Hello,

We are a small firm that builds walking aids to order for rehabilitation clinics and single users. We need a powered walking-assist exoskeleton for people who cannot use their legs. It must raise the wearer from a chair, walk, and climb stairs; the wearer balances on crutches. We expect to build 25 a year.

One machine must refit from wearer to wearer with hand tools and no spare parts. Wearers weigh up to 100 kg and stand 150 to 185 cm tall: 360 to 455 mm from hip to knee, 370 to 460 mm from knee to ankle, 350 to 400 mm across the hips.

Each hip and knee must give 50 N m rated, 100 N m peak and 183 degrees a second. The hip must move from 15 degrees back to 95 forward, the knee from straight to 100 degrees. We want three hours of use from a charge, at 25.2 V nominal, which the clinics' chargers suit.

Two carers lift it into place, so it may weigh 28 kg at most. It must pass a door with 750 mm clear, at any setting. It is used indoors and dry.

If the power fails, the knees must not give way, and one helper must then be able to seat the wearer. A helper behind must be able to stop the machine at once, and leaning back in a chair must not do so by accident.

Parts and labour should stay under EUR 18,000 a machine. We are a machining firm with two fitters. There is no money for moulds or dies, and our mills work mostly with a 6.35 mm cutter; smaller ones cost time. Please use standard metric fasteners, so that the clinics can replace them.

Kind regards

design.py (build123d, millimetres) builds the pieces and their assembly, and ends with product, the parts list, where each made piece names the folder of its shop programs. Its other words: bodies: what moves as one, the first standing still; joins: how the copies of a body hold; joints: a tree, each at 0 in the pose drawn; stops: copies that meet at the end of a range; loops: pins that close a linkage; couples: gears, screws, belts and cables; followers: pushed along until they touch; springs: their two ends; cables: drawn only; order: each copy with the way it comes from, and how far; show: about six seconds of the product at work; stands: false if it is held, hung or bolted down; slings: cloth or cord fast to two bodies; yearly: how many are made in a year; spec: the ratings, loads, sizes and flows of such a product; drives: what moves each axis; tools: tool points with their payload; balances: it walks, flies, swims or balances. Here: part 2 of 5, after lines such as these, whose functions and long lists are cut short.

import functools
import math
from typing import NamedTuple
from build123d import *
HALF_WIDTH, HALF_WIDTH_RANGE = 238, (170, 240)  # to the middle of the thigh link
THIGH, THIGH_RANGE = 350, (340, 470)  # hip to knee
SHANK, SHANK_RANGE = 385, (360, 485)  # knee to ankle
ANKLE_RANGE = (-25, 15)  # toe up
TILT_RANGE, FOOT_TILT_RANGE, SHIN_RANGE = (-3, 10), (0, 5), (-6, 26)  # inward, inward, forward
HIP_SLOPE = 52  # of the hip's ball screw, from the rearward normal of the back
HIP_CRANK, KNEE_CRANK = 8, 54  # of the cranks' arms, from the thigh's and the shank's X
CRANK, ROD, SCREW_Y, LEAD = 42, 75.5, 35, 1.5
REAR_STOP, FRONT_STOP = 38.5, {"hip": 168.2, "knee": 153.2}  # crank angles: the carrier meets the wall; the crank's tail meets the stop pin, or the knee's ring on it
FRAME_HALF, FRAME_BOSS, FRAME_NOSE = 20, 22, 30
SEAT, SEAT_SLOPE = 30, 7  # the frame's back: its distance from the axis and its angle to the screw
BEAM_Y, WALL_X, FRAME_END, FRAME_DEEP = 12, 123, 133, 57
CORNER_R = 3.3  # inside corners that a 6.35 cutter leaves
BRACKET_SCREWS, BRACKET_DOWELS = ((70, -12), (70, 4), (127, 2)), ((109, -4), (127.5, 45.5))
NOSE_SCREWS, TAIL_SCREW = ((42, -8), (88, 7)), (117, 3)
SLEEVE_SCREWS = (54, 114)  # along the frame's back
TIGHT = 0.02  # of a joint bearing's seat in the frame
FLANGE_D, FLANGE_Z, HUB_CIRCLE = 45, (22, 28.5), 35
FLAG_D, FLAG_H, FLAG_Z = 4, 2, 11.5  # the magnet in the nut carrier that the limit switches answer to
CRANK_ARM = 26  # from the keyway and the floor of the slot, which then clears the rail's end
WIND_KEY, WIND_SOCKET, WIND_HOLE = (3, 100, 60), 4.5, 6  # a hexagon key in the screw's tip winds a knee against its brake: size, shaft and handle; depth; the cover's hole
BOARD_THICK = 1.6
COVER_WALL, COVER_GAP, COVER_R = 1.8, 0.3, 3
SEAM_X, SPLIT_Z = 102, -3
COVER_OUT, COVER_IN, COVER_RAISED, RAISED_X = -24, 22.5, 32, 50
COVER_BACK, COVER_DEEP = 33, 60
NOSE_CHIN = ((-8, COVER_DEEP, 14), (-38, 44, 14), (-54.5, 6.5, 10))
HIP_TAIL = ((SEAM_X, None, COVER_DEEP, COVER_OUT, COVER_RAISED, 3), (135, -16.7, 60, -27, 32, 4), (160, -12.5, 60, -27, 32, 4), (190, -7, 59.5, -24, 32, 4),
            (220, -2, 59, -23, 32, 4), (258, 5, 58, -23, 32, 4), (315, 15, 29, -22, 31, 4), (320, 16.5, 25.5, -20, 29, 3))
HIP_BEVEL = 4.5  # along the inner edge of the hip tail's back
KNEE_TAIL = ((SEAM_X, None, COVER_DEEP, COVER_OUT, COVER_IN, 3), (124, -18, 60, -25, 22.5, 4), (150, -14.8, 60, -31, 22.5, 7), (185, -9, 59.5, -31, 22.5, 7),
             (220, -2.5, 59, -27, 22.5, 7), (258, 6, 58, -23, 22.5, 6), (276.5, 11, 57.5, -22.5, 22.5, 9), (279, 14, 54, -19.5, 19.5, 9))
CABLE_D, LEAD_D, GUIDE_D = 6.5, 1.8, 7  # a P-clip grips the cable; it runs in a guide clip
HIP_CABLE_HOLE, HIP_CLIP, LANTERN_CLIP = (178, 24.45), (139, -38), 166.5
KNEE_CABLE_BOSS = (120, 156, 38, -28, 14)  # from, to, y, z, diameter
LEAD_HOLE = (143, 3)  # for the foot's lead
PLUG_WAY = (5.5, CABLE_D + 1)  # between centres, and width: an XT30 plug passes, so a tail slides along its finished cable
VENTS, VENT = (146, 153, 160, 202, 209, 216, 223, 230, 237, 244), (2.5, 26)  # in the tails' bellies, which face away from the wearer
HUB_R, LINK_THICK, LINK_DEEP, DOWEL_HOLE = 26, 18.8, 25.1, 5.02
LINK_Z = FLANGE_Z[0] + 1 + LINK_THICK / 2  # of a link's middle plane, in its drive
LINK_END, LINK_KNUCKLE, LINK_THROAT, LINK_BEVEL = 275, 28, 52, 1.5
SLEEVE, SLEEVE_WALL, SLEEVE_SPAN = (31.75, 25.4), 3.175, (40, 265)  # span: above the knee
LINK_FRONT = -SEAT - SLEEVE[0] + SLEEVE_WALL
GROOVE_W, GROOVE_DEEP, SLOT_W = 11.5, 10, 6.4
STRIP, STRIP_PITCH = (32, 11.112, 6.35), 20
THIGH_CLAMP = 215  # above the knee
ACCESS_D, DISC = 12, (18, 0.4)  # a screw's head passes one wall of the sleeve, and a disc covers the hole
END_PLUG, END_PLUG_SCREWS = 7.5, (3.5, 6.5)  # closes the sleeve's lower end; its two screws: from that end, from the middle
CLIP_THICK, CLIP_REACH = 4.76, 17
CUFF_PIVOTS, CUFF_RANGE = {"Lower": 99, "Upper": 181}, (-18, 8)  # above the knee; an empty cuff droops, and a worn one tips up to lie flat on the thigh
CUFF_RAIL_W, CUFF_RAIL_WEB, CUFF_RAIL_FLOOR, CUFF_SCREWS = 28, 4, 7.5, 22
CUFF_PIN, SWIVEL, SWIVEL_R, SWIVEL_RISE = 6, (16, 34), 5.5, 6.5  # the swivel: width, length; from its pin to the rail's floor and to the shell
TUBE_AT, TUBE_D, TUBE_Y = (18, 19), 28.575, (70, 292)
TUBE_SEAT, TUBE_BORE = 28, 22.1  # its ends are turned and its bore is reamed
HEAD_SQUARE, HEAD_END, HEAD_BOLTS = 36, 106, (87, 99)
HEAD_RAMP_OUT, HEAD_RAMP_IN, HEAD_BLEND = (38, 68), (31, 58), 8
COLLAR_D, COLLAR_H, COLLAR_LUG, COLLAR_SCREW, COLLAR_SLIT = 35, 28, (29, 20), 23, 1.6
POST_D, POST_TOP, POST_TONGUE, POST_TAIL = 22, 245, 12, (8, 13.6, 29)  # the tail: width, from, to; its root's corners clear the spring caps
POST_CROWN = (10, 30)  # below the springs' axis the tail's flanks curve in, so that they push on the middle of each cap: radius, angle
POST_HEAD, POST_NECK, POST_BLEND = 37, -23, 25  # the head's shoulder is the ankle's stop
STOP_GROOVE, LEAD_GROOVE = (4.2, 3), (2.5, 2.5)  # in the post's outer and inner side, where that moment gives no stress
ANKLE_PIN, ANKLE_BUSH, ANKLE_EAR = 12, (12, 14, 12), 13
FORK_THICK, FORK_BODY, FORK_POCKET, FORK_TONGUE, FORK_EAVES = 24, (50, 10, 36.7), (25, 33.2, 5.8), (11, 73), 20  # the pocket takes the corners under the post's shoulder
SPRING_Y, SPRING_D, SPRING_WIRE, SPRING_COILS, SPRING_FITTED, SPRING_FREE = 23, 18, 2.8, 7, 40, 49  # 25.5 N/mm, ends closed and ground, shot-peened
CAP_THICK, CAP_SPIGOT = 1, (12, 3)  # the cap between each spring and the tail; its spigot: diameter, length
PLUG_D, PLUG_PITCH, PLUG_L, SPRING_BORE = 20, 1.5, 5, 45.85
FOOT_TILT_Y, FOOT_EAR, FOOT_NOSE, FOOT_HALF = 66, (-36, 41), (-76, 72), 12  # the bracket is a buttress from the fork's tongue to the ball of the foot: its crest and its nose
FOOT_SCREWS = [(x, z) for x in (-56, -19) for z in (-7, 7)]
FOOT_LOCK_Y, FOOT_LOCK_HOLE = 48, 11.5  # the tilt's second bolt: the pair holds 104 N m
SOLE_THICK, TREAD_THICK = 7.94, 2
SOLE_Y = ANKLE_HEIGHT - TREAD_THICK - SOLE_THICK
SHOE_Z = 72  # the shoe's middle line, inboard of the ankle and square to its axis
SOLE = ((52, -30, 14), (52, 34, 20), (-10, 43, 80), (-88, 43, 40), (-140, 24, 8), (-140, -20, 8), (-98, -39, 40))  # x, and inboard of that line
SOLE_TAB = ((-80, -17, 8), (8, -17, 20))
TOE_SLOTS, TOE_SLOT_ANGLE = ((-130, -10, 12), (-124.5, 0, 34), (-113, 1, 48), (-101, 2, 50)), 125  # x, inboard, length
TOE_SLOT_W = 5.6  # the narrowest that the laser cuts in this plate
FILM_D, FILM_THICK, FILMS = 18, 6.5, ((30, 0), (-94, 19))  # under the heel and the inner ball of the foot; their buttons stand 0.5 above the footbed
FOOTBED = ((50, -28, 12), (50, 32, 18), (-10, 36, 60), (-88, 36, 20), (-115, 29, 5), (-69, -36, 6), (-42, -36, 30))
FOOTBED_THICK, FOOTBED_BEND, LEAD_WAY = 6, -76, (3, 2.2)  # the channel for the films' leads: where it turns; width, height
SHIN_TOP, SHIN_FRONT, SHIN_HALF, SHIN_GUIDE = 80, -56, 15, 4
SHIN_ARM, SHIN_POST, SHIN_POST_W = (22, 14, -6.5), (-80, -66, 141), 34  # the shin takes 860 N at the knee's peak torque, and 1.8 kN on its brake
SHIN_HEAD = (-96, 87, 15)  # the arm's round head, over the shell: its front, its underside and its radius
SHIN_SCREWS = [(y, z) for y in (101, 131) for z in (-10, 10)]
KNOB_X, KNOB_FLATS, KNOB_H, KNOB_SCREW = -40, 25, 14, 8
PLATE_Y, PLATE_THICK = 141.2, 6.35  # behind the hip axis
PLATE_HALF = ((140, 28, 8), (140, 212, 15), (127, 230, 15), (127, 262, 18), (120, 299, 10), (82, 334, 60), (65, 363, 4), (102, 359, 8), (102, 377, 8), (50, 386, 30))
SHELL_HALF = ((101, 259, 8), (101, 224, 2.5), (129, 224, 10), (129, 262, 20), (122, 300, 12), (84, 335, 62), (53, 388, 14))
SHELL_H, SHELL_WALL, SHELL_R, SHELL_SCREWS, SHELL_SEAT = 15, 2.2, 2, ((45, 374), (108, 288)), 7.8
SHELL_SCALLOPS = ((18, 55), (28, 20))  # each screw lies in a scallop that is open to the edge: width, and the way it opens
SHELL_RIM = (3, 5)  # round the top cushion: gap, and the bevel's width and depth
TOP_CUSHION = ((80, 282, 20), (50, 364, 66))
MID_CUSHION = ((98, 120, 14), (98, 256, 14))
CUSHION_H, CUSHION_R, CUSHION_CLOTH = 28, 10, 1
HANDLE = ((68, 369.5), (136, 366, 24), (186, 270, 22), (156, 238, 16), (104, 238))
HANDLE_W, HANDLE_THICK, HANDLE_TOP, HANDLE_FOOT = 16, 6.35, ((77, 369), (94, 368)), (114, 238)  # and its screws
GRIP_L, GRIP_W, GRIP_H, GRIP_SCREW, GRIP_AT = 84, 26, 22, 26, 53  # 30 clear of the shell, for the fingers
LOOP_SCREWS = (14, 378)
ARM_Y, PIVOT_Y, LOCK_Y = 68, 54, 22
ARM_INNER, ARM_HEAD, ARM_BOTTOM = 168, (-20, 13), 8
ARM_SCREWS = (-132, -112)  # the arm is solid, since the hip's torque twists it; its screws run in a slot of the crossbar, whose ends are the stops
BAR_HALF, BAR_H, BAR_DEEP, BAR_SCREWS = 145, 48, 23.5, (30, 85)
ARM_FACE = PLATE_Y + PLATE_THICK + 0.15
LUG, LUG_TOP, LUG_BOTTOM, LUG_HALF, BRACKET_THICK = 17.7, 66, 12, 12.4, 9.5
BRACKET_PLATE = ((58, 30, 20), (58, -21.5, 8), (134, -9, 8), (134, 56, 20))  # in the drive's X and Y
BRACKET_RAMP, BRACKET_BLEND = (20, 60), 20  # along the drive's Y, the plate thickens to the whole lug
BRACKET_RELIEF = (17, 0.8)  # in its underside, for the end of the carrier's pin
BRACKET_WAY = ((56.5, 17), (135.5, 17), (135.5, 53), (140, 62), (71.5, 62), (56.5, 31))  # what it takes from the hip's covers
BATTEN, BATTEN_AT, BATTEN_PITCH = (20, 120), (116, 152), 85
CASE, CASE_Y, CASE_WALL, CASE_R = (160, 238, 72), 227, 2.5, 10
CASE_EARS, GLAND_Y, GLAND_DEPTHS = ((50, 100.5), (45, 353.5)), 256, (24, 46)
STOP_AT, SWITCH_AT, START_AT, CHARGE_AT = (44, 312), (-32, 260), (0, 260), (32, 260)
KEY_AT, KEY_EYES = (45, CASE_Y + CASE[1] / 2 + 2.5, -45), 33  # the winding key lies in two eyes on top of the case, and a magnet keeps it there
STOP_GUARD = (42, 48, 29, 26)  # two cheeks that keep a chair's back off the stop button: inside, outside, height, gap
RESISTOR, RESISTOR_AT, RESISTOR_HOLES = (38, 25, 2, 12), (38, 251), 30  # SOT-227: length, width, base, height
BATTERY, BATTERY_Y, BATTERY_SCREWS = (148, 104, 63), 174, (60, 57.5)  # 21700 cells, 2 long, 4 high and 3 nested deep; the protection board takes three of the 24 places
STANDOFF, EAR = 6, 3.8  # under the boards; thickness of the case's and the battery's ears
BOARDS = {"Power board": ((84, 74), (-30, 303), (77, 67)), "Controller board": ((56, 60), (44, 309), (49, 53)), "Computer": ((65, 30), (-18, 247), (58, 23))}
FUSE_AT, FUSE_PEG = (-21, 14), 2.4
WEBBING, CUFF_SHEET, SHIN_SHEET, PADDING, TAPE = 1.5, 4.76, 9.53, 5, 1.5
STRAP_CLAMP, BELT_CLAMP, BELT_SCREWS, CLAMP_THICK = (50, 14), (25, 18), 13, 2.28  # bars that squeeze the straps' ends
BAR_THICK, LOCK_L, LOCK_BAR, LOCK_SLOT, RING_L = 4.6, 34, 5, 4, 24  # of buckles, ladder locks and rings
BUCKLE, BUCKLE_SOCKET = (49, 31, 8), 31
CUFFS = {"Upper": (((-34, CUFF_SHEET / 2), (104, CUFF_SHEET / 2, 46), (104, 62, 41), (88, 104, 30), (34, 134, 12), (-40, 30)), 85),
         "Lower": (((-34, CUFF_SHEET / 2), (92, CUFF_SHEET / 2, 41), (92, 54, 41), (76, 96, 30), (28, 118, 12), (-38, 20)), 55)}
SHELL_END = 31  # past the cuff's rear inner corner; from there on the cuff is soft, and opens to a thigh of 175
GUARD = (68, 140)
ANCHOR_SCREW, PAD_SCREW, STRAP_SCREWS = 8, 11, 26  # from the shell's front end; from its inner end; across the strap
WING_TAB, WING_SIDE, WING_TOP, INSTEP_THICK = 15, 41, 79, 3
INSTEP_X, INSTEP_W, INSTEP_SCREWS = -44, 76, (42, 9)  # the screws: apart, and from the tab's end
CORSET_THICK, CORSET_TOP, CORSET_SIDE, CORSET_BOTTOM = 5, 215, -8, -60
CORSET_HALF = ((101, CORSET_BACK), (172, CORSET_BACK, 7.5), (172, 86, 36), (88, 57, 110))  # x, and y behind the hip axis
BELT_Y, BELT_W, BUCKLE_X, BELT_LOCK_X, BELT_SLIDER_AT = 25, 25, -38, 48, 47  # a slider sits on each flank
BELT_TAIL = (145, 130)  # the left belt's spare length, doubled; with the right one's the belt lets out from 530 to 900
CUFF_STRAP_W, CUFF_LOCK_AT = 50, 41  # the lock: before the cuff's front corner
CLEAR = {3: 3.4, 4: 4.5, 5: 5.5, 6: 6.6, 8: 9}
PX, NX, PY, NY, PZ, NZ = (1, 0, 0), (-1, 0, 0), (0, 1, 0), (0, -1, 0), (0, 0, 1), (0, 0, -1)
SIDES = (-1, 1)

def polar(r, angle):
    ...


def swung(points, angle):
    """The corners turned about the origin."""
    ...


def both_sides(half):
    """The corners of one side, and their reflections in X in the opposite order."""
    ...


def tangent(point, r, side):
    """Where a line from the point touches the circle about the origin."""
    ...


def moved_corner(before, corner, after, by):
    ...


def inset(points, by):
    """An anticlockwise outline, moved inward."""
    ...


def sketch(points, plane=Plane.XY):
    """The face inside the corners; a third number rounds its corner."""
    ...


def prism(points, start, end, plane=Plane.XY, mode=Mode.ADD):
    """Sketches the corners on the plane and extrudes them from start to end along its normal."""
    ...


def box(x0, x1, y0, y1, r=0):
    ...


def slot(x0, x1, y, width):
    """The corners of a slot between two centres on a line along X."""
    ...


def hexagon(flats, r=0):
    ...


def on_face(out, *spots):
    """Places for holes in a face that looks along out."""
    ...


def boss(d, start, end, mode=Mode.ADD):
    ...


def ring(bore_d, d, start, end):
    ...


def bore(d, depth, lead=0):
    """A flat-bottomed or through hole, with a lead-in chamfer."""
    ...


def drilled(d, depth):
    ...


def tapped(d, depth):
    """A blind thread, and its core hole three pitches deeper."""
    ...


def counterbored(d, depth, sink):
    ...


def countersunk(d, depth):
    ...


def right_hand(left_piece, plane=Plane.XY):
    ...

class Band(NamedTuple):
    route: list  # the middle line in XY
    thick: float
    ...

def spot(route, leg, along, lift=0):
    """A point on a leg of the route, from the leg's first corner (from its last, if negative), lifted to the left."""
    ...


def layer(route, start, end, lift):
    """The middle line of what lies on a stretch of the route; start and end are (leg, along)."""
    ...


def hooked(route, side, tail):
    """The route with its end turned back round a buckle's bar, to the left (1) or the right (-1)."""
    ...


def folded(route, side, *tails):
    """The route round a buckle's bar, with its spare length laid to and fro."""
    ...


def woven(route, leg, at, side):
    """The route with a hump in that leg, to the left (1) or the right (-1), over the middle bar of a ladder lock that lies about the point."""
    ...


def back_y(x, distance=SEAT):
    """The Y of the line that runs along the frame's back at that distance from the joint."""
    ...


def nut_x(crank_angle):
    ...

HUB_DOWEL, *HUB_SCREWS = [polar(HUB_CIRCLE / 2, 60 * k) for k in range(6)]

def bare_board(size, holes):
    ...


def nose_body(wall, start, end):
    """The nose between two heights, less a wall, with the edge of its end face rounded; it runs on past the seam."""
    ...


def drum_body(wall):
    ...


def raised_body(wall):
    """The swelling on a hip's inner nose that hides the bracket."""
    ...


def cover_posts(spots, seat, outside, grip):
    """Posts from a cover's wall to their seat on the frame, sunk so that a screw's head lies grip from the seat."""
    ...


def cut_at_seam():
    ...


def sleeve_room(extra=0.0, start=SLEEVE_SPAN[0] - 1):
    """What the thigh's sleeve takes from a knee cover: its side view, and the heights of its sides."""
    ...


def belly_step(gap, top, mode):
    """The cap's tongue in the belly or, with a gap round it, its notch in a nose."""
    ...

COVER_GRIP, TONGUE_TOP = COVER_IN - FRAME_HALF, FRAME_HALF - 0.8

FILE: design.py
def make_joint_cap_left():
    with BuildPart() as cap:
        add(nose_body(0, SPLIT_Z, COVER_OUT))
        add(drum_body(0))
        add(nose_body(COVER_WALL, SPLIT_Z + 1, COVER_OUT + COVER_WALL), mode=Mode.SUBTRACT)
        add(drum_body(COVER_WALL), mode=Mode.SUBTRACT)
        belly_step(0, TONGUE_TOP, Mode.ADD)
        cut_at_seam()
        cover_posts(NOSE_SCREWS, -FRAME_HALF, COVER_OUT, COVER_GRIP)
    return cap.part


def make_joint_cap_right():
    return right_hand(make_joint_cap_left())


def make_hip_nose_left():
    with BuildPart() as nose:
        add(nose_body(0, SPLIT_Z + COVER_GAP, COVER_IN))
        add(raised_body(0))
        add(nose_body(COVER_WALL, SPLIT_Z, COVER_IN - COVER_WALL), mode=Mode.SUBTRACT)
        add(raised_body(COVER_WALL), mode=Mode.SUBTRACT)
        belly_step(COVER_GAP, TONGUE_TOP, Mode.SUBTRACT)
        prism(BRACKET_WAY, TONGUE_TOP, COVER_RAISED, mode=Mode.SUBTRACT)
        cut_at_seam()
        boss(FLANGE_D + 2, 0, COVER_RAISED, Mode.SUBTRACT)
        cover_posts(NOSE_SCREWS[:1], FRAME_HALF, COVER_IN, COVER_GRIP)
        cover_posts(NOSE_SCREWS[1:], FRAME_HALF + BRACKET_THICK, COVER_RAISED, COVER_GRIP)
    return nose.part


def make_hip_nose_right():
    return right_hand(make_hip_nose_left())


def make_knee_nose_left():
    with BuildPart() as nose:
        add(nose_body(0, SPLIT_Z + COVER_GAP, COVER_IN))
        add(nose_body(COVER_WALL, SPLIT_Z, COVER_IN - COVER_WALL), mode=Mode.SUBTRACT)
        cut_at_seam()
        boss(FLANGE_D + 2, 0, COVER_RAISED, Mode.SUBTRACT)
        prism(sleeve_room()[0], SPLIT_Z, COVER_RAISED, mode=Mode.SUBTRACT)
        belly_step(COVER_GAP, TONGUE_TOP, Mode.SUBTRACT)
        prism(box(SCREW_Y - WIND_HOLE / 2, SCREW_Y + WIND_HOLE / 2, -2 * WIND_HOLE, WIND_HOLE / 2, WIND_HOLE / 2), NOSE_CHIN[-1][0], 0, Plane.YZ, Mode.SUBTRACT)  # for the winding key
        cover_posts(NOSE_SCREWS, FRAME_HALF, COVER_IN, COVER_GRIP)
    return nose.part


def make_knee_nose_right():
    return right_hand(make_knee_nose_left())


def tail_section(back, belly, outer, inner, r, bevel):
    edge = [(back + bevel, inner, 2), (back, inner - bevel, 2)] if bevel else [(back, inner, r)]
    return [*box(back, belly, outer, inner, r)[:3], *edge]


def tail_body(rows, wall, bevel=0):
    """A tail through its sections; less a wall, it is the room inside, which is open at the seam."""
    rows = [(x, back_y(x, COVER_BACK) if back is None else back, *rest) for x, back, *rest in rows]
    if wall:
        rows = [(rows[0][0] - 1, *rows[0][1:]), *rows[1:-1], (rows[-1][0] - wall, *rows[-1][1:])]
    sections = [sketch(inset(tail_section(*sizes, bevel), wall), Plane.YZ.offset(x)) for x, *sizes in rows]
    with BuildPart() as body:
        loft(sections, ruled=True)
    return body.part


def tail_side(rows, x, column):
    """One of a tail's sizes between two of its sections."""
    a, b = next((a, b) for a, b in zip(rows, rows[1:]) if a[0] <= x <= b[0])
    return a[column] + (b[column] - a[column]) * (x - a[0]) / (b[0] - a[0])


def cut_vents():
    wide, long = VENT
    for x in VENTS:
        prism(box(x - wide / 2, x + wide / 2, -long / 2, long / 2, wide / 2), -COVER_DEEP - 1, 5 - COVER_DEEP, Plane.XZ, Mode.SUBTRACT)


def plug_way(width=PLUG_WAY[1]):
    return slot(-PLUG_WAY[0] / 2, PLUG_WAY[0] / 2, 0, width)


def make_hip_tail_left():
    with BuildPart() as tail:
        add(tail_body(HIP_TAIL, 0, HIP_BEVEL))
        add(tail_body(HIP_TAIL, COVER_WALL, HIP_BEVEL), mode=Mode.SUBTRACT)
        cover_posts([TAIL_SCREW], -FRAME_HALF, tail_side(HIP_TAIL, TAIL_SCREW[0], 3) - 0.2, COVER_GRIP)
        cover_posts([TAIL_SCREW], FRAME_HALF + BRACKET_THICK, COVER_RAISED, COVER_GRIP)
        prism(BRACKET_WAY, TONGUE_TOP, COVER_RAISED, mode=Mode.SUBTRACT)
        prism(plug_way(), 0, 6, Plane(origin=(HIP_CABLE_HOLE[0], COVER_DEEP + 1, HIP_CABLE_HOLE[1]), x_dir=PX, z_dir=NY), Mode.SUBTRACT)
        cut_vents()
    return tail.part


def make_hip_tail_right():
    return right_hand(make_hip_tail_left())


def make_knee_tail_left():
    start, end, y, z, d = KNEE_CABLE_BOSS
    with BuildPart() as room:
        add(tail_body(KNEE_TAIL, COVER_WALL))
        prism(*sleeve_room(COVER_WALL, FRAME_END + 1), mode=Mode.SUBTRACT)
    with BuildPart() as tail:
        add(tail_body(KNEE_TAIL, 0))
        loft([sketch(plug_way(width), Plane(origin=(x, y, z), x_dir=PY, z_dir=PX)) for x, width in ((start, d - 2), (start + 1, d), (end - 14, d), (end, 4))], ruled=True)
        add(room.part, mode=Mode.SUBTRACT)
        prism(*sleeve_room(), mode=Mode.SUBTRACT)
        prism(plug_way(), 0, end - start + 6, Plane(origin=(start - 1, y, z - 0.5), x_dir=PY, z_dir=(1, 0, 0.08)), Mode.SUBTRACT)
        cut_vents()
        cover_posts([TAIL_SCREW], -FRAME_HALF, tail_side(KNEE_TAIL, TAIL_SCREW[0], 3) - 0.1, COVER_GRIP)
        cover_posts([TAIL_SCREW], FRAME_HALF, COVER_IN, COVER_GRIP)
        with on_face(PZ, (*LEAD_HOLE, COVER_IN)):
            bore(7, COVER_WALL)
    return tail.part


def make_knee_tail_right():
    return right_hand(make_knee_tail_left())


# ================================================================ Thigh
def hub_holes(crank_angle):
    """The seat for a joint shaft's flange in a link's hub: recess, five screws and a dowel."""
    half, recess = LINK_THICK / 2, FLANGE_Z[1] - FLANGE_Z[0] - 1
    with on_face(NZ, (0, 0, -half)):
        bore(FLANGE_D + 0.02, recess, lead=0.5)
    with on_face(PZ, *((x, y, half) for x, y in swung(HUB_SCREWS, crank_angle - CRANK_ARM))):
        counterbored(5, LINK_THICK, 5)
    with on_face(NZ, (*swung([HUB_DOWEL], crank_angle - CRANK_ARM)[0], recess - half)):
        drilled(DOWEL_HOLE, 8)


def make_thigh_link_left():
    front, rear, half = LINK_FRONT, LINK_FRONT + LINK_DEEP, LINK_THICK / 2
    knuckle, throat = (front, LINK_KNUCKLE, 22), (rear, LINK_THROAT, 25)
    first, last = THIGH_RANGE[0] - THIGH_CLAMP - STRIP_PITCH / 2, THIGH_RANGE[1] - THIGH_CLAMP + STRIP_PITCH / 2
    across = Plane.YZ
    with BuildPart() as link:
        with BuildSketch():
            Circle(HUB_R)
            add(sketch([tangent(throat, HUB_R, -1), throat, (rear, LINK_END, 2), (front, LINK_END, 2), knuckle, tangent(knuckle, HUB_R, 1)]))
        extrude(amount=half, both=True)
        chamfer(link.faces().filter_by(Axis.Z).edges(), LINK_BEVEL)
        hub_holes(HIP_CRANK)
        prism(slot(first - 8, LINK_END, 0, GROOVE_W), rear - GROOVE_DEEP, rear, across, Mode.SUBTRACT)
        prism(slot(first, last, 0, SLOT_W), front, rear, across, Mode.SUBTRACT)
    return link.part


def make_thigh_link_right():
    return right_hand(make_thigh_link_left())


END_PLUG_HOLES = [(-SLEEVE_SPAN[0] - END_PLUG_SCREWS[0], s * END_PLUG_SCREWS[1]) for s in SIDES]


def make_thigh_sleeve_left():
    """Z inboard; Y = 0 at the knee."""
    deep, wide = SLEEVE
    section = box(-deep / 2, deep / 2, -wide / 2, wide / 2)
    with BuildPart() as sleeve:
        prism(section, *SLEEVE_SPAN, Plane.XZ)
        prism(inset(section, SLEEVE_WALL), *SLEEVE_SPAN, Plane.XZ, Mode.SUBTRACT)
        with on_face(NX, *((-deep / 2, -y, 0) for y in SLEEVE_SCREWS)):
            bore(CLEAR[6], deep)
            bore(ACCESS_D, SLEEVE_WALL)
        with on_face(NX, *((-deep / 2, -THIGH_CLAMP + s * STRIP_PITCH / 2, 0) for s in SIDES)):
            bore(CLEAR[6], SLEEVE_WALL)
        with on_face(NZ, *((0, -y, -wide / 2) for y in CUFF_PIVOTS.values())):
            bore(ACCESS_D, SLEEVE_WALL)
        with on_face(NZ, *((0, -y, wide / 2 - SLEEVE_WALL) for y in CUFF_PIVOTS.values())):  # the link slides over these heads
            countersunk(5, SLEEVE_WALL)
        with on_face(NX, *((-deep / 2, y, z) for y, z in END_PLUG_HOLES)):
            bore(3, SLEEVE_WALL)
    return sleeve.part


def make_thigh_sleeve_right():
    return right_hand(make_thigh_sleeve_left())


def make_sleeve_plug():
    deep, wide = (size / 2 - SLEEVE_WALL - 0.2 for size in SLEEVE)
    with BuildPart() as plug:
        prism(box(-deep, deep, -wide, wide, 1), SLEEVE_SPAN[0], SLEEVE_SPAN[0] + END_PLUG, Plane.XZ)
        with on_face(NX, *((-deep, y, z) for y, z in END_PLUG_HOLES)):
            bore(3.2, 7)
    return plug.part


def make_nut_strip():
    with BuildPart() as strip:
        Box(*STRIP)
        with on_face(PZ, *((s * STRIP_PITCH / 2, 0, STRIP[2] / 2) for s in SIDES)):
            bore(6, STRIP[2])
    return strip.part


def make_clip_plate():
    half = [(5.5, CLIP_REACH + 5.5, 5), (5.5, 8, 3), (STRIP_PITCH / 2 + 8, 8, 7), (STRIP_PITCH / 2 + 8, -8, 7)]
    with BuildPart() as plate:
        prism(both_sides(half), 0, CLIP_THICK)
        with on_face(PZ, *((s * STRIP_PITCH / 2, 0, CLIP_THICK) for s in SIDES)):
            bore(CLEAR[6], CLIP_THICK)
        with on_face(PZ, (0, CLIP_REACH, CLIP_THICK)):
            bore(4, CLIP_THICK)
    return plate.part


CUFF_PIN_Z = SLEEVE[1] / 2 + CUFF_RAIL_FLOOR + SWIVEL_R + 0.02


def cuff_seat(name):
    """Where a thigh cuff sits on its swivel: X to the rear, Y inboard and drooping, Z up the thigh."""
    c, s = polar(1, -CUFF_RANGE[0])
    return Plane(origin=(0, SWIVEL_RISE * s - CUFF_PIVOTS[name], CUFF_PIN_Z + SWIVEL_RISE * c), x_dir=PX, z_dir=(0, -c, s))


def make_cuff_rail():
    """Z inboard; Y = 0 at the knee. A fork at each end takes a cuff's swivel."""
    base = SLEEVE[1] / 2
    web, floor = base + CUFF_RAIL_WEB, base + CUFF_RAIL_FLOOR
    slope = 28  # of the forks' flanks, which the shells clear
    peak = CUFF_PIN_Z + SWIVEL_R / polar(1, slope)[0]
    run = (peak - floor) / math.tan(math.radians(slope))
    lower, upper = ([(run + 2 - up, floor), (run - up, floor, 2 * CORNER_R), (-up, peak, SWIVEL_R), (-run - up, floor, 2 * CORNER_R), (-run - 2 - up, floor)] for up in CUFF_PIVOTS.values())
    side = [(lower[0][0], base), *lower, (lower[-1][0] - 6, web, 2 * CORNER_R), (upper[0][0] + 6, web, 2 * CORNER_R), *upper, (upper[-1][0], base)]
    with BuildPart() as rail:
        prism(side, -CUFF_RAIL_W / 2, CUFF_RAIL_W / 2, Plane.YZ)
        prism(box(-SWIVEL[0] / 2 - 0.1, SWIVEL[0] / 2 + 0.1, side[-1][0], side[0][0]), floor, peak, mode=Mode.SUBTRACT)
        with on_face(PX, *((CUFF_RAIL_W / 2, -up, CUFF_PIN_Z) for up in CUFF_PIVOTS.values())):
            bore(CUFF_PIN + 0.1, CUFF_RAIL_W, lead=0.3)
        with on_face(NZ, *((0, -up, base) for up in CUFF_PIVOTS.values())):
            bore(5, CUFF_RAIL_FLOOR)
    return rail.part


def make_cuff_swivel():
    """In the axes of its seat. Its two slopes stop on the rail's floor."""
    wide, long = SWIVEL
    droop, tip = CUFF_RANGE
    slope = lambda angle, z: z * math.tan(math.radians(angle)) - SWIVEL_RISE - SWIVEL_R / polar(1, angle)[0]
    keel = polar(SWIVEL_R / polar(1, (tip - droop) / 2)[0], 180 - (tip + droop) / 2)
    side = [(0, -long / 2), (0, long / 2), (slope(tip, long / 2), long / 2, 1), (keel[0] - SWIVEL_RISE, keel[1], SWIVEL_R), (slope(droop, -long / 2), -long / 2, 1)]
    with BuildPart() as swivel:
        prism(side, -wide / 2, wide / 2, Plane.YZ)
        with on_face(PX, (wide / 2, -SWIVEL_RISE, 0)):
            bore(CUFF_PIN - TIGHT, wide, lead=0.3)
        with on_face(PY, *((0, 0, s * CUFF_SCREWS / 2) for s in SIDES)):
            bore(5, SWIVEL_RISE + SWIVEL_R)
    return swivel.part


# ================================================================ Shank
HEAD_FRONT, HEAD_REAR = TUBE_AT[0] - HEAD_SQUARE / 2, TUBE_AT[0] + HEAD_SQUARE / 2
HEAD_OUT, HEAD_IN = TUBE_AT[1] - HEAD_SQUARE / 2, TUBE_AT[1] + HEAD_SQUARE / 2
HEAD_FRONT_VIEW = [(-2 * HUB_R, -LINK_THICK / 2), (HEAD_RAMP_OUT[0], -LINK_THICK / 2, HEAD_BLEND), (HEAD_RAMP_OUT[1], HEAD_OUT, HEAD_BLEND), (HEAD_END, HEAD_OUT),
                   (HEAD_END, HEAD_IN), (HEAD_RAMP_IN[1], HEAD_IN, HEAD_BLEND), (HEAD_RAMP_IN[0], LINK_THICK / 2, HEAD_BLEND), (-2 * HUB_R, LINK_THICK / 2)]


def make_shank_head_left():
    waist, shoulder = (HEAD_FRONT, 56, 30), (HEAD_REAR, 48, 40)
    with BuildPart() as head:
        with BuildSketch(Plane.XY.offset(-LINK_THICK)):
            Circle(HUB_R)
            add(sketch([tangent(shoulder, HUB_R, -1), shoulder, (HEAD_REAR, HEAD_END), (HEAD_FRONT, HEAD_END), waist, tangent(waist, HUB_R, 1)]))
        extrude(amount=2 * LINK_THICK + HEAD_IN)
        prism(HEAD_FRONT_VIEW, -2 * HUB_R, 2 * HUB_R, Plane.YZ, Mode.INTERSECT)
        hub_holes(KNEE_CRANK)
        with on_face(PY, (TUBE_AT[0], HEAD_END, TUBE_AT[1])):
            bore(TUBE_SEAT + 0.05, HEAD_END - TUBE_Y[0], lead=0.5)
            bore(6, HEAD_END - HEAD_RAMP_IN[0])  # for the foot's lead
        with on_face(PX, *((HEAD_REAR, y, TUBE_AT[1]) for y in HEAD_BOLTS)):
            bore(CLEAR[5], HEAD_SQUARE)
    return head.part


def make_shank_head_right():
    return right_hand(make_shank_head_left())


TUBE_ENDS = (HEAD_END - TUBE_Y[0] + 0.5, COLLAR_H / 2 + 0.5)


def make_shank_tube():
    long = TUBE_Y[1] - TUBE_Y[0]
    with BuildPart() as tube:
        ring(TUBE_BORE, TUBE_SEAT, 0, long)
        ring(TUBE_BORE, TUBE_D, TUBE_ENDS[0], long - TUBE_ENDS[1])
        with on_face(PX, *((TUBE_D / 2, 0, y - TUBE_Y[0]) for y in HEAD_BOLTS)):
            bore(CLEAR[5], TUBE_D)
    return tube.part


def make_shank_collar():
    """Z up the leg from the tube's end; the upper bore grips the tube and the lower one the post."""
    reach, wide = COLLAR_LUG
    half = COLLAR_H / 2
    with BuildPart() as collar:
        with BuildSketch() as plan:
            Circle(COLLAR_D / 2)
            add(sketch(box(-reach, 0, -wide / 2, wide / 2, 3)))
            fillet([v for v in plan.vertices() if abs(math.hypot(v.X, v.Y) - COLLAR_D / 2) < 1e-6 and v.X < 0], CORNER_R)
        extrude(amount=half, both=True)
        with on_face(PZ, (0, 0, half)):
            bore(TUBE_SEAT + 0.03, half, lead=0.5)
        with on_face(NZ, (0, 0, -half)):
            bore(POST_D + 0.06, half, lead=0.5)
        prism(box(-reach, 0, -COLLAR_SLIT / 2, COLLAR_SLIT / 2), -half, half, mode=Mode.SUBTRACT)
        with on_face(PY, *((-COLLAR_SCREW, wide / 2, s * half / 2) for s in SIDES)):
            bore(CLEAR[5], wide / 2)
            bore(5, wide)
        with on_face(PY, (0, COLLAR_D / 2, -half / 2)):  # for the post's stop screw, on either side
            bore(4, COLLAR_D)
    return collar.part


ALONG_LEG = Plane(origin=(0, 0, 0), x_dir=PY, z_dir=PZ)
POST_SHANK = POST_NECK - math.sqrt(POST_BLEND ** 2 - (POST_BLEND - (POST_HEAD - POST_D) / 2) ** 2)  # where the blend to the head begins

def make_shank_post():
    """The origin is on the ankle's axis."""
    r, head, shoulder = POST_D / 2, POST_HEAD / 2, -ANKLE_EAR - 0.02
    tail, root, tip = POST_TAIL[0] / 2, *POST_TAIL[1:]
    crown, slope = POST_CROWN[0], math.radians(POST_CROWN[1])
    corner = SPRING_Y + crown * math.tan(slope / 2)
    stop = TUBE_Y[1] + COLLAR_H / 4
    with BuildPart() as post:
        with BuildSketch():
            with BuildLine():
                Polyline((head, POST_NECK), (head, tip), (0, tip), (0, -POST_TOP), (r - 0.5, -POST_TOP), (r, 0.5 - POST_TOP), (r, POST_SHANK))
                RadiusArc((r, POST_SHANK), (head, POST_NECK), POST_BLEND)
            make_face()
        revolve(axis=Axis.Y)
        for s in SIDES:
            prism(box(-head, head, POST_SHANK, tip), s * FORK_THICK / 2, s * head, mode=Mode.SUBTRACT)
            prism(box(-head, head, shoulder, tip), s * POST_TONGUE / 2, s * head, mode=Mode.SUBTRACT)
            prism([(s * (head + 1), shoulder), (s * ANKLE_EAR, shoulder, CORNER_R), (s * ANKLE_EAR, root + tail - ANKLE_EAR - 1, 6), (s * tail, root - 1, CORNER_R),
                   (s * tail, corner, crown), (s * (tail - (tip - corner) * math.tan(slope)), tip), (s * (head + 1), tip)], -head, head, mode=Mode.SUBTRACT)
        boss(ANKLE_BUSH[1], -r, r, Mode.SUBTRACT)
        prism(slot(stop - SHANK_RANGE[1], stop - SHANK_RANGE[0], 0, STOP_GROOVE[0]), -r, STOP_GROOVE[1] - r, ALONG_LEG, Mode.SUBTRACT)
        prism(slot(-POST_TOP - 5, POST_SHANK - 4, 0, LEAD_GROOVE[0]), r - LEAD_GROOVE[1], r, ALONG_LEG, Mode.SUBTRACT)
    return post.part


def make_shin_bracket():
    top = SHIN_TOP - SHIN_GUIDE
    side = [(HEAD_FRONT, top), (HEAD_FRONT, HEAD_END), (-20, HEAD_END, 15), (SHIN_FRONT, SHIN_TOP + 15, 5), (SHIN_FRONT, top)]
    with BuildPart() as bracket:
        prism(side, -SHIN_HALF, SHIN_HALF)
        prism(box(SHIN_FRONT, HEAD_FRONT, top, SHIN_TOP), -SHIN_ARM[0] / 2 - 0.04, SHIN_ARM[0] / 2 + 0.04, mode=Mode.SUBTRACT)
        with on_face(NY, (KNOB_X, SHIN_TOP, 0)):
            bore(KNOB_SCREW, HEAD_END - SHIN_TOP)
        with on_face(PX, *((HEAD_FRONT, y, 0) for y in HEAD_BOLTS)):
            tapped(5, 10.5)
    return bracket.part


def make_shin_arm():
    wide, thick, end = SHIN_ARM
    front, rear, bottom = SHIN_POST
    nose, chin, r = SHIN_HEAD
    side = [(nose - 1, SHIN_TOP - thick), (end, SHIN_TOP - thick, 1), (end, SHIN_TOP, 1), (rear, SHIN_TOP, CORNER_R), (rear, bottom, 4), (front, bottom, 1), (front, chin, CORNER_R), (nose - 1, chin)]
    half = [(nose, SHIN_POST_W / 2, r), (rear + 0.5, SHIN_POST_W / 2), (rear + 0.5, wide / 2, CORNER_R), (0, wide / 2)]  # the slide is narrower than the post that carries the shell
    with BuildPart() as arm:
        prism(side, -SHIN_POST_W, SHIN_POST_W)
        prism([*half, *((x, -z, *more) for x, z, *more in reversed(half))], -2 * bottom, 0, Plane.XZ, Mode.INTERSECT)
        prism(slot(KNOB_X + SHIN_RANGE[0], KNOB_X + SHIN_RANGE[1], 0, KNOB_SCREW + 0.2), -SHIN_TOP, thick - SHIN_TOP, Plane.XZ, Mode.SUBTRACT)
        with on_face(NX, *((front, y, z) for y, z in SHIN_SCREWS)):
            bore(6, rear - front)
    return arm.part


def make_shin_knob():
    with BuildPart() as knob:
        prism(hexagon(KNOB_FLATS, 3), 2, KNOB_H)
        boss(20, 0, 2)
        with on_face(PZ, (0, 0, KNOB_H)):
            bore(15, 3)
            bore(KNOB_SCREW, KNOB_H)
    return knob.part


# ================================================================ Ankle and foot
def make_ankle_fork():
    reach, top, bottom = FORK_BODY
    tongue, end = FORK_TONGUE
    half, eaves = FORK_THICK / 2, FORK_EAVES
    down, up = -ANKLE_RANGE[0], ANKLE_RANGE[1]
    ridge = polar(ANKLE_EAR / math.cos(math.radians(down + up) / 2), (down - up) / 2 - 90)
    roof = lambda angle: eaves * math.tan(math.radians(angle)) - ANKLE_EAR / math.cos(math.radians(angle))  # the post's shoulder stops on these two slopes
    side = [(*ridge, ANKLE_EAR), (eaves, roof(down), 2), (eaves + 6, top, 6), (reach, top, 3), (reach, bottom, 3), (tongue, bottom, CORNER_R), (tongue, end),
            (-tongue, end), (-tongue, bottom, CORNER_R), (-reach, bottom, 3), (-reach, top, 3), (-eaves - 6, top, 6), (-eaves, roof(up), 2)]
    with BuildPart() as fork:
        prism(side, -half, half)
        prism(box(-FORK_POCKET[0], FORK_POCKET[0], -POST_TONGUE / 2 - 0.1, POST_TONGUE / 2 + 0.1, FORK_POCKET[2]), -FORK_POCKET[1], eaves, Plane.XZ, Mode.SUBTRACT)
        boss(ANKLE_PIN - 0.02, -half, half, Mode.SUBTRACT)
        for s in SIDES:
            with on_face((s, 0, 0), (s * reach, SPRING_Y, 0)):
                drilled(PLUG_D - PLUG_PITCH, SPRING_BORE)  # the drill's point is the spring's seat, on each side of the pocket
                bore(PLUG_D, PLUG_L + 5)
        with on_face(PX, (tongue, FOOT_TILT_Y, 0)):
            bore(8.2, 2 * tongue)
        with on_face(PX, (tongue, FOOT_LOCK_Y, 0)):
            bore(FOOT_LOCK_HOLE, 2 * tongue)
    return fork.part


def make_spring_cap():
    """Z = 0 on the face that the post's tail pushes."""
    with BuildPart() as cap:
        boss(SPRING_D, 0, CAP_THICK)
        boss(CAP_SPIGOT[0], CAP_THICK, CAP_THICK + CAP_SPIGOT[1])
        chamfer(cap.edges().sort_by(Axis.Z)[-1], 0.5)
    return cap.part


def make_foot_bracket_left():
    tongue, floor = FORK_TONGUE[0], FORK_TONGUE[1] + 0.02
    drop = FORK_THICK / 2 * math.sin(math.radians(FOOT_TILT_RANGE[1]))
    side = [(0, FOOT_EAR[1]), (0, SOLE_Y), (FOOT_NOSE[0], SOLE_Y), (*FOOT_NOSE, 4), (*FOOT_EAR, 15)]
    ledge = [(floor + drop, -2 * FOOT_HALF), (floor + drop, -2, 8), (floor, 4), (floor, 2 * FOOT_HALF)]  # the fork's tongue stops on its two levels
    with BuildPart() as bracket:
        prism(side, -FOOT_HALF, FOOT_HALF)
        prism([(0, -2 * FOOT_HALF), *ledge, (0, 2 * FOOT_HALF)], -tongue, 0, Plane.YZ, Mode.SUBTRACT)
        with on_face(PX, (-tongue, FOOT_TILT_Y, 0), (-tongue, FOOT_LOCK_Y, 0)):
            tapped(8, 15.5)
        with on_face(PY, *((x, SOLE_Y, z) for x, z in FOOT_SCREWS)):
            tapped(5, 9.7)
    return bracket.part


def make_foot_bracket_right():
    return right_hand(make_foot_bracket_left())


INSTEP_HOLES = [(INSTEP_X + a * INSTEP_SCREWS[0] / 2, b * (WING_TAB + INSTEP_SCREWS[1])) for a in SIDES for b in SIDES]


def on_sole(points):
    """From the shoe's middle line to the sole plate's X and Y."""
    return [(x, y + SHOE_Z, *more) for x, y, *more in points]


def sole_face():
    """X to the rear, Y inboard."""
    with BuildSketch() as face:
        add(sketch([*on_sole(SOLE), *SOLE_TAB]))
        for x, y, length in on_sole(TOE_SLOTS):
            with Locations((x, y)):
                SlotOverall(length, TOE_SLOT_W, rotation=TOE_SLOT_ANGLE, mode=Mode.SUBTRACT)
    return face.sketch


def make_sole_plate_left():
    with BuildPart() as sole:
        extrude(sole_face(), SOLE_THICK / 2, both=True)
        with on_face(NZ, *((x, y, -SOLE_THICK / 2) for x, y in FOOT_SCREWS)):
            countersunk(5, SOLE_THICK)
        with on_face(PZ, *((x, y, SOLE_THICK / 2) for x, y in on_sole(INSTEP_HOLES))):
            bore(4, SOLE_THICK)
    return sole.part


def make_sole_plate_right():
    return right_hand(make_sole_plate_left())


def make_footbed_left():
    """X to the rear, Y inboard of the shoe's middle line. It clamps the instep's wings, and takes the films and their leads under the shoe."""
    (heel, _), toe = FILMS
    way = ((heel, -WING_SIDE), (heel, 0, 6), (FOOTBED_BEND, 0, 10), toe)
    left, right = (layer(way, (0, 0), (2, -1e-9), s * LEAD_WAY[0] / 2) for s in SIDES)
    with BuildPart() as bed:
        prism(FOOTBED, 0, FOOTBED_THICK)
        for s in SIDES:
            prism(box(INSTEP_X - INSTEP_W / 2 - 0.5, INSTEP_X + INSTEP_W / 2 + 0.5, s * (WING_TAB - 0.5), s * WING_SIDE), 0, INSTEP_THICK, mode=Mode.SUBTRACT)
        prism([*left, *reversed(right)], 0, LEAD_WAY[1], mode=Mode.SUBTRACT)
        with on_face(PZ, *((x, y, FOOTBED_THICK) for x, y in FILMS)):
            bore(FILM_D + 0.6, FOOTBED_THICK)
        with on_face(PZ, *((x, y, FOOTBED_THICK) for x, y in INSTEP_HOLES)):
            countersunk(4, FOOTBED_THICK)
    return bed.part


def make_footbed_right():
    return right_hand(make_footbed_left())


def make_tread():
    with BuildPart() as tread:
        extrude(sole_face(), TREAD_THICK / 2, both=True)
        for d, spots in ((11.5, FOOT_SCREWS), (5, on_sole(INSTEP_HOLES))):  # for the screws
            with on_face(PZ, *((x, y, TREAD_THICK / 2) for x, y in spots)):
                bore(d, TREAD_THICK)
    return tread.part


# ================================================================ Back unit
def mirrored(spots):
    return [(s * x, y) for x, y in spots for s in SIDES]


def grid(middle, pitch):
    return [(middle[0] + a * pitch[0] / 2, middle[1] + b * pitch[1] / 2) for a in SIDES for b in SIDES]


LUG_OUT = (*polar(1, HIP_SLOPE), 0)
CHANNEL = (LINK_DEEP + 0.3, ARM_FACE + LINK_THICK - PLATE_Y - PLATE_THICK)
BAR_HOLES = mirrored([(x, ARM_Y + s * (BAR_H + CHANNEL[0]) / 4) for x in BAR_SCREWS for s in SIDES])
BATTEN_HOLES = mirrored([(BATTEN_AT[0], BATTEN_AT[1] + s * BATTEN_PITCH / 2) for s in SIDES])
BATTERY_HOLES = grid((0, BATTERY_Y), (2 * BATTERY_SCREWS[0], 2 * BATTERY_SCREWS[1]))
RESISTOR_SCREWS = [(RESISTOR_AT[0] + s * RESISTOR_HOLES / 2, RESISTOR_AT[1]) for s in SIDES]
PLATE_HOLES = {CLEAR[5]: [*BAR_HOLES, *mirrored(HANDLE_TOP)], CLEAR[4]: BATTEN_HOLES,
               5: mirrored([*SHELL_SCREWS, HANDLE_FOOT]),
               4: [*mirrored([*CASE_EARS, LOOP_SCREWS]), *BATTERY_HOLES, *RESISTOR_SCREWS],
               3: [hole for _, middle, pitch in BOARDS.values() for hole in grid(middle, pitch)]}


def make_back_plate():
    with BuildPart() as plate:
        prism(both_sides(PLATE_HALF), -PLATE_THICK, 0)
        for d, spots in PLATE_HOLES.items():
            with on_face(PZ, *((x, y, 0) for x, y in spots)):
                bore(d, PLATE_THICK)
    return plate.part


def make_crossbar():
    """Z = 0 lies on the back plate."""
    with BuildPart() as bar:
        prism(box(-BAR_HALF, BAR_HALF, -BAR_H / 2, BAR_H / 2, 5), -BAR_DEEP, 0)
        prism(box(-BAR_HALF, BAR_HALF, -CHANNEL[0] / 2, CHANNEL[0] / 2), -CHANNEL[1], 0, mode=Mode.SUBTRACT)
        with on_face(PZ, *((x, y - ARM_Y, 0) for x, y in BAR_HOLES)):
            tapped(5, 9)
        for s in SIDES:
            ends = sorted(s * (width + x) for width, x in zip(HALF_WIDTH_RANGE, ARM_SCREWS))
            prism(slot(*ends, 0, SLOT_W), -BAR_DEEP, 0, mode=Mode.SUBTRACT)
    return bar.part


def make_pelvis_arm_left():
    """X = 0 at the tilt pivot, Z = 0 on its front face."""
    low, high = ARM_Y - LINK_DEEP / 2, ARM_Y + LINK_DEEP / 2
    with BuildPart() as arm:
        prism([(-ARM_INNER, low, 2), (ARM_HEAD[0], low, CORNER_R), (ARM_HEAD[0], ARM_BOTTOM, 4), (ARM_HEAD[1], ARM_BOTTOM, 8), (ARM_HEAD[1], high, 14), (-ARM_INNER, high, 2)], -LINK_THICK, 0)
        with on_face(NZ, *((x, ARM_Y, -LINK_THICK) for x in ARM_SCREWS)):
            tapped(6, 12)
        with on_face(PZ, (0, PIVOT_Y, 0)):
            bore(8.2, LINK_THICK)
        with BuildSketch():
            SlotArc(CenterArc((0, PIVOT_Y), PIVOT_Y - LOCK_Y, -90 - TILT_RANGE[1], TILT_RANGE[1] - TILT_RANGE[0], mode=Mode.PRIVATE), 8.3)
        extrude(amount=-LINK_THICK, mode=Mode.SUBTRACT)
        with on_face(NX, *((ARM_HEAD[0], BELT_Y + s * BELT_SCREWS / 2, -LINK_THICK / 2) for s in SIDES)):  # anchor the belt
            tapped(4, 7.3)
    return arm.part


def make_pelvis_arm_right():
    return right_hand(make_pelvis_arm_left(), Plane.YZ)


def make_hip_bracket_left():
    """It lies in its drive's axes; the lug's face stands square to the pelvis."""
    lug = swung([(ARM_FACE, -LUG_TOP, 3), (ARM_FACE, -LUG_BOTTOM, 3), (ARM_FACE - LUG, -LUG_BOTTOM, 10)], HIP_SLOPE)
    top, crest, (foot, brow) = FRAME_HALF + BRACKET_THICK, LINK_Z + LUG_HALF, BRACKET_RAMP
    with BuildPart() as bracket:
        prism([*BRACKET_PLATE, *lug], FRAME_HALF, crest)
        prism([(-SEAT, top), (foot, top, BRACKET_BLEND), (brow, crest, BRACKET_BLEND), (2 * brow, crest), (2 * brow, crest + 1), (-SEAT, crest + 1)], 0, ARM_FACE, Plane.YZ, Mode.SUBTRACT)
        prism(slot(0, nut_x(REAR_STOP), SCREW_Y, BRACKET_RELIEF[0]), FRAME_HALF, FRAME_HALF + BRACKET_RELIEF[1], mode=Mode.SUBTRACT)
        with on_face(PZ, *((x, y, top) for x, y in BRACKET_SCREWS)):
            counterbored(6, BRACKET_THICK, 6.2)
        with on_face(PZ, *((x, y, top) for x, y in (NOSE_SCREWS[1], TAIL_SCREW))):
            bore(3, BRACKET_THICK)
        with on_face(NZ, *((x, y, FRAME_HALF) for x, y in BRACKET_DOWELS)):
            drilled(DOWEL_HOLE, 7)
        with on_face(NZ, (*swung([HIP_CLIP], HIP_SLOPE)[0], FRAME_HALF)):
            tapped(4, 6.8)
        with on_face(LUG_OUT, *((x, y, LINK_Z) for x, y in swung([(ARM_FACE, -PIVOT_Y), (ARM_FACE, -LOCK_Y)], HIP_SLOPE))):
            tapped(8, LUG)
    return bracket.part


def make_hip_bracket_right():
    return right_hand(make_hip_bracket_left())


def shell_hollows(wall):
    """Cuts the top cushion's window with its bevel and the screws' scallops, each larger by a wall."""
    gap, bevel = SHELL_RIM
    window = inset(both_sides(TOP_CUSHION), -gap - wall)
    prism(window, 0, SHELL_H, mode=Mode.SUBTRACT)
    loft([sketch(inset(window, -out), Plane.XY.offset(SHELL_H - wall / 2 - bevel + out)) for out in (0, bevel)], ruled=True, mode=Mode.SUBTRACT)
    for (x, y), (wide, angle) in zip(SHELL_SCREWS, SHELL_SCALLOPS):
        for s in SIDES:
            prism(swung(slot(0, wide, 0, wide + 2 * wall), 90 + s * (angle - 90)), SHELL_SEAT * (not wall), SHELL_H, Plane(origin=(s * x, y, 0)), Mode.SUBTRACT)


def make_back_shell():
    outline = both_sides(SHELL_HALF)
    with BuildPart() as room:
        prism(inset(outline, SHELL_WALL), 0, SHELL_H - SHELL_WALL)
        shell_hollows(SHELL_WALL)
    with BuildPart() as shell:
        prism(outline, 0, SHELL_H)
        fillet(shell.faces().sort_by(Axis.Z)[-1].edges(), SHELL_R)
        shell_hollows(0)
        add(room.part, mode=Mode.SUBTRACT)
        with on_face(PZ, *((x, y, SHELL_SEAT) for x, y in mirrored(SHELL_SCREWS))):
            bore(CLEAR[5], SHELL_SEAT)
    return shell.part


def cushion(half, under):
    """A cushion's shape, less what lies over it."""
    with BuildPart() as pad:
        prism(inset(both_sides(half), under), 0, CUSHION_H - under)
        fillet(pad.faces().sort_by(Axis.Z)[-1].edges(), CUSHION_R + CUSHION_CLOTH - under)
    return pad.part


def cushion_cover(half):
    with BuildPart() as cover:
        add(cushion(half, 0))
        add(cushion(half, CUSHION_CLOTH), mode=Mode.SUBTRACT)
    return cover.part


def make_top_cushion():
    return cushion(TOP_CUSHION, CUSHION_CLOTH)


def make_top_cushion_cover():
    return cushion_cover(TOP_CUSHION)


def make_mid_cushion():
    return cushion(MID_CUSHION, CUSHION_CLOTH)


def make_mid_cushion_cover():
    return cushion_cover(MID_CUSHION)


def make_handle():
    last = (len(HANDLE) - 2, -1e-9)
    inner, outer = (layer(HANDLE, (0, 0), last, s * HANDLE_W / 2) for s in SIDES)
    ends = lambda side: [(*side[0], 6), *side[1:-1], (*side[-1], 6)]
    with BuildPart() as handle:
        prism([*ends(inner), *reversed(ends(outer))], -HANDLE_THICK / 2, HANDLE_THICK / 2)
        for spots, d in ((HANDLE_TOP, 5), ([HANDLE_FOOT], CLEAR[5]), ([spot(HANDLE, 1, GRIP_AT + s * GRIP_SCREW) for s in SIDES], 4)):
            with on_face(PZ, *((x, y, HANDLE_THICK / 2) for x, y in spots)):
                bore(d, HANDLE_THICK)
    return handle.part


def make_grip():
    """One of the two halves that close round a handle."""
    with BuildPart() as grip:
        prism(box(-GRIP_L / 2, GRIP_L / 2, -GRIP_W / 2, GRIP_W / 2, 10), 0.15, GRIP_H / 2)
        fillet(grip.faces().sort_by(Axis.Z)[-1].edges(), 8)
        prism(box(-GRIP_L, GRIP_L, -HANDLE_W / 2 - 0.3, HANDLE_W / 2 + 0.3), 0, HANDLE_THICK / 2, mode=Mode.SUBTRACT)
        with on_face(PZ, (GRIP_SCREW, 0, GRIP_H / 2)):
            counterbored(4, GRIP_H / 2, (GRIP_H - HANDLE_THICK) / 2 - 4)
    return grip.part


def make_batten():
    with BuildPart() as batten:
        prism(box(-BATTEN[0] / 2, BATTEN[0] / 2, -BATTEN[1] / 2, BATTEN[1] / 2, 8), 0, PLATE_THICK)
        with on_face(PZ, *((0, s * BATTEN_PITCH / 2, PLATE_THICK) for s in SIDES)):
            bore(4, PLATE_THICK)
    return batten.part


def make_back_case():
    """Z = 0 lies on the back plate; Y = 0 at the hip axis."""
    wide, high, deep = CASE
    outline = box(-wide / 2, wide / 2, CASE_Y - high / 2, CASE_Y + high / 2, CASE_R)
    with BuildPart() as room:
        prism(inset(outline, CASE_WALL), CASE_WALL - deep, 0)
        fillet(room.faces().sort_by(Axis.Z)[0].edges(), 7 - CASE_WALL)
    with BuildPart() as case:
        prism(outline, -deep, 0)
        fillet(case.faces().sort_by(Axis.Z)[0].edges(), 7)
        for x, y in mirrored(CASE_EARS):
            prism(box(x - 8, x + 8, y + math.copysign(7, y - CASE_Y), CASE_Y, 6), -EAR, 0)
        _, key_y, key_z = KEY_AT
        for x, reach in ((-KEY_EYES, 4), (KEY_EYES, 4), (0, -WIND_KEY[0] / 2)):
            prism(box(CASE_Y + high / 2 - CASE_WALL, key_y + reach, key_z - 4.5, key_z + 4.5, 1), x - 5, x + 5, Plane.YZ)
        with on_face(PX, *((s * KEY_EYES + 5, key_y, key_z) for s in SIDES)):
            bore(WIND_KEY[0] + 1, 10)
        with on_face(PY, (0, key_y - WIND_KEY[0] / 2, key_z)):
            bore(FLAG_D + 0.2, FLAG_H)
        add(room.part, mode=Mode.SUBTRACT)
        with on_face(PZ, *((x, y, 0) for x, y in mirrored(CASE_EARS))):
            bore(CLEAR[4], EAR)
        for s in SIDES:
            with on_face((s, 0, 0), *((s * wide / 2, GLAND_Y, -z) for z in GLAND_DEPTHS)):
                bore(12.3, CASE_WALL)  # M12 glands
            # The cables come with their plugs and glands on, and are laid in through this slot
            prism(box(s * (wide / 2 - CASE_WALL - 1), s * wide / 2, GLAND_Y - GUIDE_D / 2, GLAND_Y + GUIDE_D / 2), -GLAND_DEPTHS[1], 0, mode=Mode.SUBTRACT)
        inside, outside, guard, gap = STOP_GUARD
        with on_face(NZ, (*STOP_AT, -deep)):
            ring(inside, outside, 0, guard)
        prism(box(STOP_AT[0] - gap / 2, STOP_AT[0] + gap / 2, STOP_AT[1] - outside, STOP_AT[1] + outside), -deep - guard, -deep - 6, mode=Mode.SUBTRACT)
        with on_face(NZ, (*START_AT, -deep)):
            bore(12.3, CASE_WALL)  # 12 mm start button
        with on_face(NZ, (*STOP_AT, -deep), (*CHARGE_AT, -deep)):
            bore(16.3, CASE_WALL)  # 16 mm stop button and GX16 socket
        prism(box(SWITCH_AT[0] - 9.6, SWITCH_AT[0] + 9.6, SWITCH_AT[1] - 6.45, SWITCH_AT[1] + 6.45), -deep, CASE_WALL - deep, mode=Mode.SUBTRACT)
        for y in (*range(120, 140, 6), *range(300, 332, 6)):  # vents
            prism(slot(-60, 0 if y > CASE_Y else 60, y, 2.5), -deep, CASE_WALL - deep, mode=Mode.SUBTRACT)
    return case.part


def back_board(name):
    size, _, pitch = BOARDS[name]
    return bare_board(size, grid((0, 0), pitch))


def make_power_board():
    with BuildPart() as board:
        add(back_board("Power board"))
        with on_face(PZ, (*FUSE_AT, BOARD_THICK)):
            bore(FUSE_PEG, BOARD_THICK)
    return board.part


def make_controller_board():
    return back_board("Controller board")


# ================================================================ Cuffs, corset and straps
HOOK = LOCK_L / 2 - LOCK_BAR - WEBBING / 2  # from a ladder lock's middle to the strap in its slot
ON_SHELL = (CUFF_SHEET + PADDING) / 2
ON_PAD = CUFF_SHEET / 2 + PADDING + WEBBING / 2
ON_CORSET = (CORSET_THICK + WEBBING) / 2
CORSET = both_sides(CORSET_HALF)
CORSET_FRONT = CORSET_HALF[-1][1] - CORSET_THICK / 2


def hook_strap(length, tail, width):
    """A strap that ends at the origin, turned back round a bar."""
    return Band(hooked([(-length, 0), (0, 0)], -1, tail), WEBBING, width)


def clamp_bar(size, *holes):
    with BuildPart() as bar:
        prism(box(-size[0] / 2, size[0] / 2, -size[1] / 2, size[1] / 2, 3), 0, CLAMP_THICK)
        with on_face(PZ, *((x, 0, CLAMP_THICK) for x in holes)):
            bore(CLEAR[4], CLAMP_THICK)
    return bar.part


def make_strap_clamp():
    return clamp_bar(STRAP_CLAMP, -STRAP_SCREWS / 2, STRAP_SCREWS / 2)


def make_belt_clamp():
    return clamp_bar(BELT_CLAMP, -BELT_SCREWS / 2, BELT_SCREWS / 2)


def cuff_bands(name):
    route, high = CUFFS[name]
    corner = spot(route, 4, -1e-9, -ON_PAD)
    anchor = [(-CUFF_RAIL_W / 2 - 3, -WEBBING / 2), (corner[0], -WEBBING / 2, 8), (*corner, 14), spot(route, 4, HOOK - CUFF_LOCK_AT, -ON_PAD)]
    pair = lambda leg, along, d: tuple((leg, along, s * STRAP_SCREWS / 2, d) for s in SIDES)
    screws, sunk = (*pair(0, ANCHOR_SCREW, 4), *pair(2, -PAD_SCREW, 4)), tuple((-route[0][0], s * CUFF_SCREWS / 2, 5) for s in SIDES)
    bare = GUARD[0] / 2 + 0.5 - route[0][0] if name == "Upper" else 0  # the guard pads the upper shell's side; the lower one is lined from end to end
    return {f"{name} cuff shell": Band(layer(route, (0, 0), (2, SHELL_END), 0), CUFF_SHEET, high, 8, screws, sunk=sunk),
            f"{name} cuff liner": Band(layer(route, (0, bare), (2, SHELL_END), ON_SHELL), PADDING, high + 6, 8),
            f"{name} cuff pad": Band(layer(route, (2, SHELL_END - 2 * PAD_SCREW), (4, -60), -ON_SHELL), PADDING, high, 8, pair(0, PAD_SCREW, CLEAR[4])),
            f"{name} cuff anchor": Band(hooked(anchor, 1, 18), WEBBING, CUFF_STRAP_W, holes=pair(0, anchor[0][0] - route[0][0] - ANCHOR_SCREW, CLEAR[4]))}


ON_BELT, BELT_END_AT = BAR_THICK + WEBBING, 40  # the right belt's spare length lies back along the belt, and its tab hangs near the pelvis arm
SLIDER_LIFT = {1: ON_CORSET, -1: ON_CORSET + ON_BELT}


def belt_side(s):
    """From its clamp on the pelvis arm, round the corset, to the ladder lock (left) or the buckle (right)."""
    x = HALF_WIDTH + ARM_HEAD[0] - WEBBING / 2
    hook = BELT_LOCK_X + HOOK if s > 0 else -BUCKLE_X + BUCKLE_SOCKET - 3.2 - WEBBING / 2
    route = [(x, ARM_FACE + LINK_THICK), (x, ARM_FACE - 16, 10), (*spot(CORSET, 2, 12, ON_CORSET), 20), moved_corner(*CORSET[2:5], ON_CORSET), (hook, CORSET_FRONT - WEBBING / 2)]
    spare = layer(route, (1, BELT_END_AT - BELT_W / 2), (3, -1), ON_BELT)[-2::-1]
    slider = spot(CORSET, 2, BELT_SLIDER_AT, SLIDER_LIFT[s])
    route = folded(woven(route, 2, slider, 1), 1, *BELT_TAIL) if s > 0 else [*hooked(route, 1, 1)[:-1], *woven(spare, 0, slider, -1)]
    return Band(route, WEBBING, BELT_W, holes=tuple((0, LINK_THICK / 2, k * BELT_SCREWS / 2, CLEAR[4]) for k in SIDES))
